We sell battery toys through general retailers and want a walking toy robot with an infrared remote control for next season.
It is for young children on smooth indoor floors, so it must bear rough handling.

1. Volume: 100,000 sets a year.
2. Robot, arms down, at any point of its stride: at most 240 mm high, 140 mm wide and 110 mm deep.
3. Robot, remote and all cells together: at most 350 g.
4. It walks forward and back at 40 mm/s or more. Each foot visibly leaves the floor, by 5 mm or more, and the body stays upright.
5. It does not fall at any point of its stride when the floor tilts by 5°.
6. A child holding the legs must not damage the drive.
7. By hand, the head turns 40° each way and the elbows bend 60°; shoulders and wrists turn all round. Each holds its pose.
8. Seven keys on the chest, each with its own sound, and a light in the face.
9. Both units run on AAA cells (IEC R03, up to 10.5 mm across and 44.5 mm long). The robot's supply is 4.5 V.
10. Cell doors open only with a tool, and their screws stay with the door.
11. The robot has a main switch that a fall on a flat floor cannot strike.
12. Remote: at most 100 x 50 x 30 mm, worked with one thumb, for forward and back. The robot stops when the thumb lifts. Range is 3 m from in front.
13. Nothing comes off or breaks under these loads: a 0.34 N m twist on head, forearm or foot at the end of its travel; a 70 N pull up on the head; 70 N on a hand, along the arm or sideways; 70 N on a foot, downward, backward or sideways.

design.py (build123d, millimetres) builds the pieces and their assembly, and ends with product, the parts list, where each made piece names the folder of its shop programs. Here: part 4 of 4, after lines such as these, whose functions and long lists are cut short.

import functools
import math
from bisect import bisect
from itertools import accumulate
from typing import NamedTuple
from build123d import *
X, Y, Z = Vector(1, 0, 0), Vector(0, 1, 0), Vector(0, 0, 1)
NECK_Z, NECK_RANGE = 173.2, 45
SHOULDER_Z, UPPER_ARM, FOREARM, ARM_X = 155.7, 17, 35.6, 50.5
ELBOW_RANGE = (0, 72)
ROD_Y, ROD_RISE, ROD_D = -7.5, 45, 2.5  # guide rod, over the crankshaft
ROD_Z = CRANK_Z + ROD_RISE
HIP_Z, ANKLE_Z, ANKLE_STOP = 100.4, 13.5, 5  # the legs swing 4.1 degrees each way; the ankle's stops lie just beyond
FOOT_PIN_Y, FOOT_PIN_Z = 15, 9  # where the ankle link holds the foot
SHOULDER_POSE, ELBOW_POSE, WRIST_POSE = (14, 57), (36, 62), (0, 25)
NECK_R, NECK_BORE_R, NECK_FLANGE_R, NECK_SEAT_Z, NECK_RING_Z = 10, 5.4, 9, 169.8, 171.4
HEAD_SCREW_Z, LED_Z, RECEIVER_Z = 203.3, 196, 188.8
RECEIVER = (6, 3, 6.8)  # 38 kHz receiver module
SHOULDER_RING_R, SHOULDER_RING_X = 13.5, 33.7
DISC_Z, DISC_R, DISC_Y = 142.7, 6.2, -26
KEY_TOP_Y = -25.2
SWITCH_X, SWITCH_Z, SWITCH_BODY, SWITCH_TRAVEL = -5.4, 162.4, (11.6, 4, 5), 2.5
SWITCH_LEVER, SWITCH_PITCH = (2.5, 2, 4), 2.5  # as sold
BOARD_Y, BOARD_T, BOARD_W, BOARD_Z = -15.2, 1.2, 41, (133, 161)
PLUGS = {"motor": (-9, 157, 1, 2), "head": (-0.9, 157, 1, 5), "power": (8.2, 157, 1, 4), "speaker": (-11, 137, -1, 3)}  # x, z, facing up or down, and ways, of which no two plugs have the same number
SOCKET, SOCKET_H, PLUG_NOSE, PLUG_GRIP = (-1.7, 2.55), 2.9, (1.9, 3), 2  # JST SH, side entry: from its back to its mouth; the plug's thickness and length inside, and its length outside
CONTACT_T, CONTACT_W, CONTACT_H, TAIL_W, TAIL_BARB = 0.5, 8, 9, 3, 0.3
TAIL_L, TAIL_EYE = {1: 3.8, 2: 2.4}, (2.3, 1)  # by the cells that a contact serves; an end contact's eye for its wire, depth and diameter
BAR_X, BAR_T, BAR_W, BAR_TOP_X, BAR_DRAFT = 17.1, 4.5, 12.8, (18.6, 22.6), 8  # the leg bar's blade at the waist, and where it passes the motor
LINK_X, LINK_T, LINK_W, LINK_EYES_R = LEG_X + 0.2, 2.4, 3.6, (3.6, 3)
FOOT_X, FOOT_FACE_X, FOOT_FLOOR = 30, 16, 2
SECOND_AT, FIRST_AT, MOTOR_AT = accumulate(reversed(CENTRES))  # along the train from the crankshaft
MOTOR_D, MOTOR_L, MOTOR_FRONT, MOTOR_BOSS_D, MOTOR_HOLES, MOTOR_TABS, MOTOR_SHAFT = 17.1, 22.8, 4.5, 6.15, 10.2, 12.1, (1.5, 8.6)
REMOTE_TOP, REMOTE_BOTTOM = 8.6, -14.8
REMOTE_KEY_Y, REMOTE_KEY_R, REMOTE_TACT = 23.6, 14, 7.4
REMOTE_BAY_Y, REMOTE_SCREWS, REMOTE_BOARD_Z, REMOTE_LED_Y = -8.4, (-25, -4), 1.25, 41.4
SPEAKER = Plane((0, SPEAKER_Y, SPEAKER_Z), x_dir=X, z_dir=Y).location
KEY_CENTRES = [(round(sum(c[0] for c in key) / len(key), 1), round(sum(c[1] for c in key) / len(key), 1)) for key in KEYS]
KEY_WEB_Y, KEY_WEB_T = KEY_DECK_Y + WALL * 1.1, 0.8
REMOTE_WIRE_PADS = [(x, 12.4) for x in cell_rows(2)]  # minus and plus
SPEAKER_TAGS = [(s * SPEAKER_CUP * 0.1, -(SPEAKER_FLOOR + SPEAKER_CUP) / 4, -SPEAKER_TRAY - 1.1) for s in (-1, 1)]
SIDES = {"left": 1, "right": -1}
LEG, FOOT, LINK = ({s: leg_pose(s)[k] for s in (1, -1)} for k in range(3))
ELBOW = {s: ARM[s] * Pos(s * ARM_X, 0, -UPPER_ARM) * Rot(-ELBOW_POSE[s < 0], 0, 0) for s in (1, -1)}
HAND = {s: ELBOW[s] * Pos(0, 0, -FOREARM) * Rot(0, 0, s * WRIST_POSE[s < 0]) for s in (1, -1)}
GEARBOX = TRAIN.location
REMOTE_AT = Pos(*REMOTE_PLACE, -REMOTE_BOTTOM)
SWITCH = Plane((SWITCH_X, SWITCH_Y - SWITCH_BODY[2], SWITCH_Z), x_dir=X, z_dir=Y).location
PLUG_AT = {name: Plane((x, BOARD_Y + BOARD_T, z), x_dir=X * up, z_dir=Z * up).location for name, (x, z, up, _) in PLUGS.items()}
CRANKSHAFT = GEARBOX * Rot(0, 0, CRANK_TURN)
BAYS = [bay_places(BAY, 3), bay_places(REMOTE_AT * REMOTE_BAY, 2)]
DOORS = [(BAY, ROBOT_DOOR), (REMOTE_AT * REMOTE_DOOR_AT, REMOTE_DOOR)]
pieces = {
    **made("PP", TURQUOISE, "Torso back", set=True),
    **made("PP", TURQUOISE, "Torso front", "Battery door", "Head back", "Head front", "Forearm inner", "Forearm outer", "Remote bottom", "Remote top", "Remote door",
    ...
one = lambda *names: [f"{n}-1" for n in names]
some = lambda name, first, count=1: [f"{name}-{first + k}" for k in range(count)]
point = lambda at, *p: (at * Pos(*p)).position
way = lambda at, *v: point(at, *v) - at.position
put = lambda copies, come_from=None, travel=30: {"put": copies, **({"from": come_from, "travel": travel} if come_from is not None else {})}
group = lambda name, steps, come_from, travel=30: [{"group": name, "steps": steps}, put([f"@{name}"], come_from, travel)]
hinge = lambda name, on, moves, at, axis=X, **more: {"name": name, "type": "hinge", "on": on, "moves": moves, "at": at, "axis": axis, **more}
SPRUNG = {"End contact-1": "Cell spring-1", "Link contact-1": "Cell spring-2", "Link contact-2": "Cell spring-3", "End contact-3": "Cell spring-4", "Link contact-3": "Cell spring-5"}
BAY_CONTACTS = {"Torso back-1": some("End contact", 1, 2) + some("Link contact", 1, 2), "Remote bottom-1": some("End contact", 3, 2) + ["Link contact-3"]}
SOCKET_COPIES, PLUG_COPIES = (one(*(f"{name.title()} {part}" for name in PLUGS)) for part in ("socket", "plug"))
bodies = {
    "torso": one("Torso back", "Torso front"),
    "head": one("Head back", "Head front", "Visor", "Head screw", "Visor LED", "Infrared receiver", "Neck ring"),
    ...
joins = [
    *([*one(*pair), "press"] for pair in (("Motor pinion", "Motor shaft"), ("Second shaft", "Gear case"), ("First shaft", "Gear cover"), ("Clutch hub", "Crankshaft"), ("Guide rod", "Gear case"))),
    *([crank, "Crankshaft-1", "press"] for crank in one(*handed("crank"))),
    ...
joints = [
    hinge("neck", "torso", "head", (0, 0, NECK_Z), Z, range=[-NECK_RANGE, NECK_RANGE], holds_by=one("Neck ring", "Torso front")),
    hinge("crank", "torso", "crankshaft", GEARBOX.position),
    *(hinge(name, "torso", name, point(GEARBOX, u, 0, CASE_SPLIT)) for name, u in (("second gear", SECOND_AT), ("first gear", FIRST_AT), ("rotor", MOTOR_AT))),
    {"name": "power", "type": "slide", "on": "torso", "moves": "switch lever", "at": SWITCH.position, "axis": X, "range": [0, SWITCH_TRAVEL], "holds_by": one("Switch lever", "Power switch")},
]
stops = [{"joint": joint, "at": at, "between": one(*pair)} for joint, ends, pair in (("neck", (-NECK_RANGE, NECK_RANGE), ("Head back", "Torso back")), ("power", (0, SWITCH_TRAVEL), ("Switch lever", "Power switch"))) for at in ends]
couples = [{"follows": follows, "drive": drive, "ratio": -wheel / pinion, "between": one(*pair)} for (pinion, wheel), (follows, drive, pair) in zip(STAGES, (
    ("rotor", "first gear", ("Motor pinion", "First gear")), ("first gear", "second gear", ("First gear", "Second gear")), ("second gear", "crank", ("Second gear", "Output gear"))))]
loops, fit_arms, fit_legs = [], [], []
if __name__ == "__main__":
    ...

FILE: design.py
    for k, (side, s) in enumerate(SIDES.items(), 1):
        mine = lambda *names: one(*(f"{side.title()} {n}" for n in names))
        shared = lambda *names: [f"{n}-{k}" for n in names]
        leg_screws, foot_screws, pads = some("Leg screw", 3 * k - 2, 3), some("Foot screw", 2 * k - 1, 2), some("Sole pad", 2 * k - 1, 2)
        elbow_range = [end - ELBOW_POSE[s < 0] for end in ELBOW_RANGE]
        bodies |= {
            f"{side} upper arm": mine("upper arm inner", "upper arm outer") + shared("Shoulder screw", "Elbow screw", "Shoulder ring"),
            f"{side} forearm": shared("Forearm inner", "Forearm outer", "Forearm screw", "Elbow ring"),
            f"{side} hand": mine("hand front", "hand back") + shared("Hand screw", "Wrist ring"),
            f"{side} leg": mine("leg inner", "leg outer", "leg bar", "shin trim") + shared("Knee trim") + leg_screws,
            f"{side} foot": mine("foot inner", "foot outer") + foot_screws + pads,
            f"{side} link": shared("Ankle link"),
        }
        joints += [
            hinge(f"{side} shoulder", "torso", f"{side} upper arm", (s * SHOULDER_RING_X, 0, SHOULDER_Z), -X, holds_by=[*shared("Shoulder ring"), "Torso back-1"]),
            hinge(f"{side} elbow", f"{side} upper arm", f"{side} forearm", ELBOW[s].position, -X, range=elbow_range, holds_by=shared("Elbow ring") + mine("upper arm outer")),
            hinge(f"{side} wrist", f"{side} forearm", f"{side} hand", HAND[s].position, way(HAND[s], 0, 0, s), holds_by=shared("Wrist ring", "Forearm outer")),
            hinge(f"{side} hip", "crankshaft", f"{side} leg", point(LEG[s], s * (BAR_X + BAR_T / 2), 0, HIP_Z)),
            hinge(f"{side} ankle", f"{side} leg", f"{side} foot", point(LEG[s], s * FOOT_X, 0, ANKLE_Z)),
            hinge(f"{side} eccentric", "crankshaft", f"{side} link", point(LINK[s], s * (LINK_X + LINK_T / 2), 0, HIP_Z)),
        ]
        stops += [{"joint": f"{side} elbow", "at": at, "between": shared("Forearm outer") + mine("upper arm outer")} for at in elbow_range]
        loops += [{"between": [f"{side} leg", "torso"], "at": (s * sum(BAR_TOP_X) / 2, ROD_Y, ROD_Z), "axis": X, "type": "slot", "along": way(LEG[s], 0, 0, 1)},
                  {"between": [f"{side} link", f"{side} foot"], "at": point(FOOT[s], s * (LINK_X + LINK_T / 2), FOOT_PIN_Y, FOOT_PIN_Z), "axis": X}]
        inward = X * -s
        hand = [put(mine("hand back")), put(mine("hand front"), way(HAND[s], 0, -1, 0)), put(shared("Hand screw"), way(HAND[s], 0, 1, 0), 15), put(shared("Wrist ring"), way(HAND[s], 0, 0, 1), 10)]
        forearm = [put(shared("Forearm outer")), put(shared("Elbow ring"), inward, 10), *group(f"{side} hand", hand, inward), put(shared("Forearm inner"), inward), put(shared("Forearm screw"), inward)]
        fit_arms += group(f"{side} arm", [put(mine("upper arm outer")), *group(f"{side} forearm", forearm, inward, 40), put(mine("upper arm inner"), inward),
                                          put(shared("Shoulder screw", "Elbow screw"), inward), put(shared("Shoulder ring"), inward, 10)], -Y, 70)
        hip = [put(mine("leg bar")), put(mine("crank"), inward), put(shared("Ankle link"), -inward, 10), put(shared("Crank screw"), -inward, 15)]
        fit_legs += group(f"{side} leg", [
            put(mine("leg outer")), *group(f"{side} hip", hip, inward), put(mine("shin trim"), inward), put(mine("leg inner"), inward), put(shared("Knee trim"), way(LEG[s], 0, -1, 0)), put(leg_screws, inward),
            put(mine("foot outer"), -inward), put(pads, inward), put(mine("foot inner"), inward), put(foot_screws, inward, 20)], -inward, 50)

    def key(name, of, low, high, at, axis, degrees):
        return {"name": name, "of": of, "box": [low, high], "at": at, "axis": axis, "range": [0, degrees]}

    limbs = []
    for k, (x, z) in enumerate(KEY_CENTRES, 1):
        s = 1 if z > DISC_Z + 10 else -1
        root, tip = z - s * 3.6, z + s * 5.2
        limbs.append(key(f"key {k}", "Key pad-1", (x - 4.6, KEY_TOP_Y - 1, min(root, tip)), (x + 4.6, BOARD_Y, max(root, tip)), (x, KEY_WEB_Y, root), X * -s, 7))
    for name, s in (("forward key", 1), ("back key", -1)):
        near, far = sorted(REMOTE_KEY_Y + s * reach for reach in (3, REMOTE_KEY_R + 1))
        limbs.append(key(name, "Remote key-1", (-REMOTE_KEY_R - 1, near, 0), (REMOTE_KEY_R + 1, far, REMOTE_TOP + 2), point(REMOTE_AT, 0, REMOTE_KEY_Y + s * 3, REMOTE_TOP), X * -s, 6))

    def fit_contacts(shell, come_from):
        """Each spring is soldered to its plate, and the plate's tails are pressed through the bay's floor."""
        steps, places = [], [at for bay in BAYS for at in bay["springs"]]
        for plate in BAY_CONTACTS[shell]:
            steps += group(plate.lower(), [put([plate]), put([SPRUNG[plate]], way(places[int(SPRUNG[plate][-1]) - 1], 0, 0, 1), 10)], come_from) if plate in SPRUNG else [put([plate], come_from)]
        return steps

    def fit_door(k, copy, tilt=15):
        """Tongues first, then swung shut; the screw passes through the washer, which from then on keeps it in the door."""
        at, door = DOORS[k - 1]
        out = way(at, 0, math.cos(math.radians(tilt)), math.sin(math.radians(tilt)))
        return [put([f"Door washer-{k}"], way(at, 0, 0, 1), 10),
                {"put": [copy], "turn": {"at": point(at, 0, -door.along, 0), "axis": way(at, 1, 0, 0), "angle": tilt}, "path": [out * 3, way(at, 0, 0, 20)]}, put([f"Door screw-{k}"], way(at, 0, 0, 1), 15)]

    drive = [
        put(one("Gear case")), put(one("Second shaft"), X),
        *group("motor", [put(one("Motor", "Motor shaft")), put(one("Motor pinion"), X, 10)], -X, 40), put(some("Motor washer", 1, 2), X, 15), put(some("Motor screw", 1, 2), X, 15),
        *group("clutch", [put(one("Crankshaft")), put(["Clutch clip-1"], way(CRANKSHAFT, -1, 0, 0), 10), put(one("Clutch hub"), -X), put(one("Output gear"), -X), put(one("Clutch spring"), -X),
                          put(one("Spring seat"), -X, 15), put(["Clutch clip-2"], way(CRANKSHAFT, -1, 0, 0), 10)], X),
        put(one("Second gear"), X),
        *group("cover", [put(one("Gear cover")), put(one("First shaft"), -X), put(one("First gear"), -X)], X), put(some("Gearbox screw", 1, 3), X),
        put(one("Guide rod"), -X, 60), *fit_legs,
    ]
    head = [put(one("Head back")), put(one("Visor LED", "Infrared receiver"), -Y, 15), *group("face", [put(one("Head front")), put(one("Visor"), Y)], -Y), put(one("Head screw"), Y), put(one("Neck ring"), -Z, 10)]
    board = [*group("main board", [put(one("Main board")), put(SOCKET_COPIES, Y, 10)], -Y), put(some("Board screw", 1, 2), -Y),
             *(put([plug], way(at, 0, 0, 1), 4) for plug, at in zip(PLUG_COPIES, PLUG_AT.values()))]
    chest = [put(one("Torso front")), put(one("Belly panel"), -Y), put(one("Key pad"), Y)]  # no lead runs to it
    remote = [
        put(one("Remote bottom")), put(["Door nut-2"], -Z, 15), *fit_contacts("Remote bottom-1", -Z),
        *group("remote board", [put(one("Remote board")), put(one("Remote emitter"), -Z, 10)], Z), put(some("Remote board screw", 1, 2), Z), put(one("Remote key"), Z),
        *group("remote top", [put(one("Remote top")), put(one("Remote insert"), Z, 10)], Z), put(some("Remote screw", 1, 2) + some("Nose screw", 1, 2), -Z),
        put(some("Cell", 4, 2), -Z), *fit_door(2, "Remote door-1"),
    ]
    order = [
        put(one("Torso back")), put(one("Door nut"), Y, 15), put(one("Speaker", "Speaker cone", "Speaker gasket", "Speaker terminals"), -Y), put(one("Power switch", "Switch lever"), -Y), *fit_contacts("Torso back-1", Y),
        *group("drive", drive, -Y, 70), put(one("Mounting screw"), -Y), *group("head", head, -Y, 45), *board, *fit_arms, *group("chest", chest, -Y, 70), put(some("Torso screw", 1, 4), Y, 40),
        put(some("Cell", 1, 3), Y), *fit_door(1, "Battery door-1"), *group("remote", remote, Z),
    ]

    def lead(colour, *stations):
        """Insulated wire of 0.8 mm. A station is a point and a direction, on the torso unless it names a body first."""
        return {"d": 0.8, "finish": f"{colour} plastic", "through": [["torso", *station][-3:] for station in stations]}

    pin = lambda plug, k: (point(PLUG_AT[plug], k - (PLUGS[plug][3] - 1) / 2, SOCKET_H / 2, SOCKET[1] + PLUG_GRIP), way(PLUG_AT[plug], 0, 0, 1))
    eye = lambda bay, k: point(BAYS[bay]["ends"][k], 0, -TAIL_EYE[0], CONTACT_T)
    tag = lambda s: point(GEARBOX, MOTOR_AT + s * MOTOR_TABS / 2, 0, MOTOR_FRONT - MOTOR_L - 2.2)
    pole = lambda k: point(SWITCH, SWITCH_PITCH * k, 0, -3)
    arch = lambda plug, k: [pin(plug, k), (pin(plug, k)[0] + Vector(0, 3, 3), Y)]
    neck = lambda x: [((x, -2.4, NECK_SEAT_Z - 6), Y), ((x, 1, NECK_SEAT_Z - 2.6), Z), ("head", (x, 1, NECK_Z + 1), Z)]

    # Robot: three AAA cells, 4.5 V and 0.8 A at most; two leads to the power plug, then a 0.75 A resettable fuse, a reverse-polarity MOSFET and the main MOSFET (4 A).
    #   Slide switch: two more leads from the power plug; it closes the main MOSFET's gate to ground, and cuts everything when it is open.
    #   Motor: a DRV8837C bridge (1 A, with its own dead time and current limit), pulsed from 4.5 V down to the motor's 3.5 V; 0.47 A peak at stall, two leads from the motor plug.
    #   Speaker: one MOSFET and a 10 ohm, 1 W resistor on 4.5 V, pulse-width modulated by the controller's timer; 0.25 A peak and 0.25 W in the speaker, two leads from the outer ways of the speaker plug.
    #   Controller, sound memory and receiver: 3.3 V from an MCP1700 (250 mA). Seven chest keys lie on the board.
    #   Head: five leads through the neck; 3.3 V, ground and signal of the receiver, and two for the visor LED, which a MOSFET switches on 4.5 V (10 mA).
    # Remote: two AAA cells, 3 V and 60 mA; two leads to its board, which has its own fuse and reverse-polarity MOSFET and drives the emitter at 45 mA through a transistor.
    # The leads arch over the board's edge, which is their slack for mating, and go down inboard of the leg bars and behind them.
    cables = [
        lead("red", *arch("power", 0), ((3, 3, 160.4), (-0.8, 1, -0.2)), ((-15, 8.6, 159.8), -X), (eye(0, 1), (-1, 0.2, -0.7))),
        *(lead("orange", *arch("power", 1 + k), ((3.4 + 1.6 * k, 4.4 + 0.8 * k, 162.4), (-1, 1, 0)), (pole(k), Y)) for k in range(2)),
        lead("black", *arch("power", 3), ((11, 2, 158), (0.2, 0.5, -1)), ((17, 7, 147), (0.4, 0.2, -1)), ((18.5, 8.8, 137), (0.1, 0.1, -1)), (eye(0, 0), (1, 0.2, -0.3))),
        lead("red", *arch("motor", 0), ((-10.6, -1, 157), (-0.1, 0.4, -1)), ((-15.4, 2, 149.4), (-1, 0.1, -0.5)), (tag(1), -Z)),
        lead("blue", *arch("motor", 1), ((-9.4, 0.4, 157), (-0.1, 0.5, -1)), ((-15, 5, 148.6), (-1, 0.3, -0.6)), ((-20.4, 6, 140), -Z), (tag(-1), (0, -0.7, -1))),
        *(lead("yellow", pin("speaker", 2 - 2 * k), ((-11.5 + k, -7, 124), (0, 1, -0.4)), ((-11 + k, 4, 121 + k), (0.1, 1, -0.2)), ((-6.6 + k, 10.2, 117.6 + k), (1, 0.6, -0.4)),
               (point(SPEAKER, *SPEAKER_TAGS[k]) - Y * 0.2, (1, 0.6, -0.4))) for k in range(2)),
        *(lead(colour, *arch("head", k + 2), *neck(1.2 * k), ("head", (1.5 * k, 1.4, RECEIVER_Z - RECEIVER[2] / 2 - 2.4), Z)) for k, colour in ((-1, "white"), (0, "black"), (1, "red"))),
        *(lead("green", *arch("head", 2 + 2 * s), *neck(2.6 * s), ("head", (10 * s, 4.4, 192.4), Z), ("head", (6.4 * s, 4.4, LED_Z), X * -s), ("head", (1.5 * s, 4.4, LED_Z), X * -s)) for s in (1, -1)),
        *(lead(colour, (eye(1, k), (0, 1, 0.3)), (point(REMOTE_AT, x, -14, 3), Y), (point(REMOTE_AT, x, y - 6, 5), Y), (point(REMOTE_AT, x, y, REMOTE_BOARD_Z + BOARD_T), (0, 1, -1)))
          for k, (colour, (x, y)) in enumerate(zip(("black", "red"), REMOTE_WIRE_PADS))),
    ]

    # A child's twist and pull, as toy standards set them: 0.34 N m against each stop, and 70 N on head, hand and foot; the foot is also pushed back, and foot and hand are pulled aside.
    hand_at, foot_at = point(HAND[1], 0, 0, -4), point(FOOT[1], FOOT_X, 0, 1)
    abuse = [*({"joint": joint, "newton_metres": 0.34} for joint in ("neck", "left elbow", "left ankle")),
             *({"on": copy, "newtons": 70, "way": along, "at": at} for copy, ways, at in (
                 ("Head back-1", [Z], (0, 0, LED_Z)), ("Left hand back-1", [way(HAND[1], 0, 0, -1), X], hand_at), ("Left foot outer-1", [way(LEG[1], 0, 0, -1), Y, X], foot_at)) for along in ways)]

    product = {
        "name": "Remote-control walking toy robot",
        "yearly": 100000,
        "pieces": pieces, "bodies": bodies, "joins": joins, "joints": joints, "stops": stops, "loops": loops, "couples": couples, "limbs": limbs, "cables": cables, "order": order,
        "drives": [{"joint": "crank", "by": one("Motor", "Motor shaft"), "rated": 0.018, "peak": 0.06, "speed": 426}],  # 19 mm a step, 45 mm a second; the clutch slips at the peak
        "balances": True,
        "beside": one("Remote bottom"),
        "show": [
            {"move": {"power": SWITCH_TRAVEL}, "seconds": 0.3},
            {"light": True, "seconds": 0.2},
            {"move": {"forward key": 6}, "seconds": 0.1},
            {"move": {"crank": 720}, "seconds": 1.7, "steady": True},
            {"move": {"forward key": 0, "neck": 40, "left shoulder": 170, "left elbow": 30, "left wrist": 90, "right shoulder": 90, "right elbow": -55, "right wrist": -90}, "seconds": 1},
            {"move": {"neck": -40, "left shoulder": 80, "left elbow": -30, "right shoulder": 200, "right elbow": 0}, "seconds": 0.9},
            {"move": {"neck": 0, "left shoulder": 0, "left elbow": 0, "left wrist": 0, "right shoulder": 0, "right wrist": 0, "back key": 6}, "seconds": 0.9},
            {"move": {"crank": 360}, "seconds": 0.85, "steady": True},
        ],
        "spec": {"size": [None, None, 210], "volts": 4.5, "loads": abuse,
                 "grams": 260},  # the mass is an estimate: 220 g of robot and 40 g of remote, with cells
    }
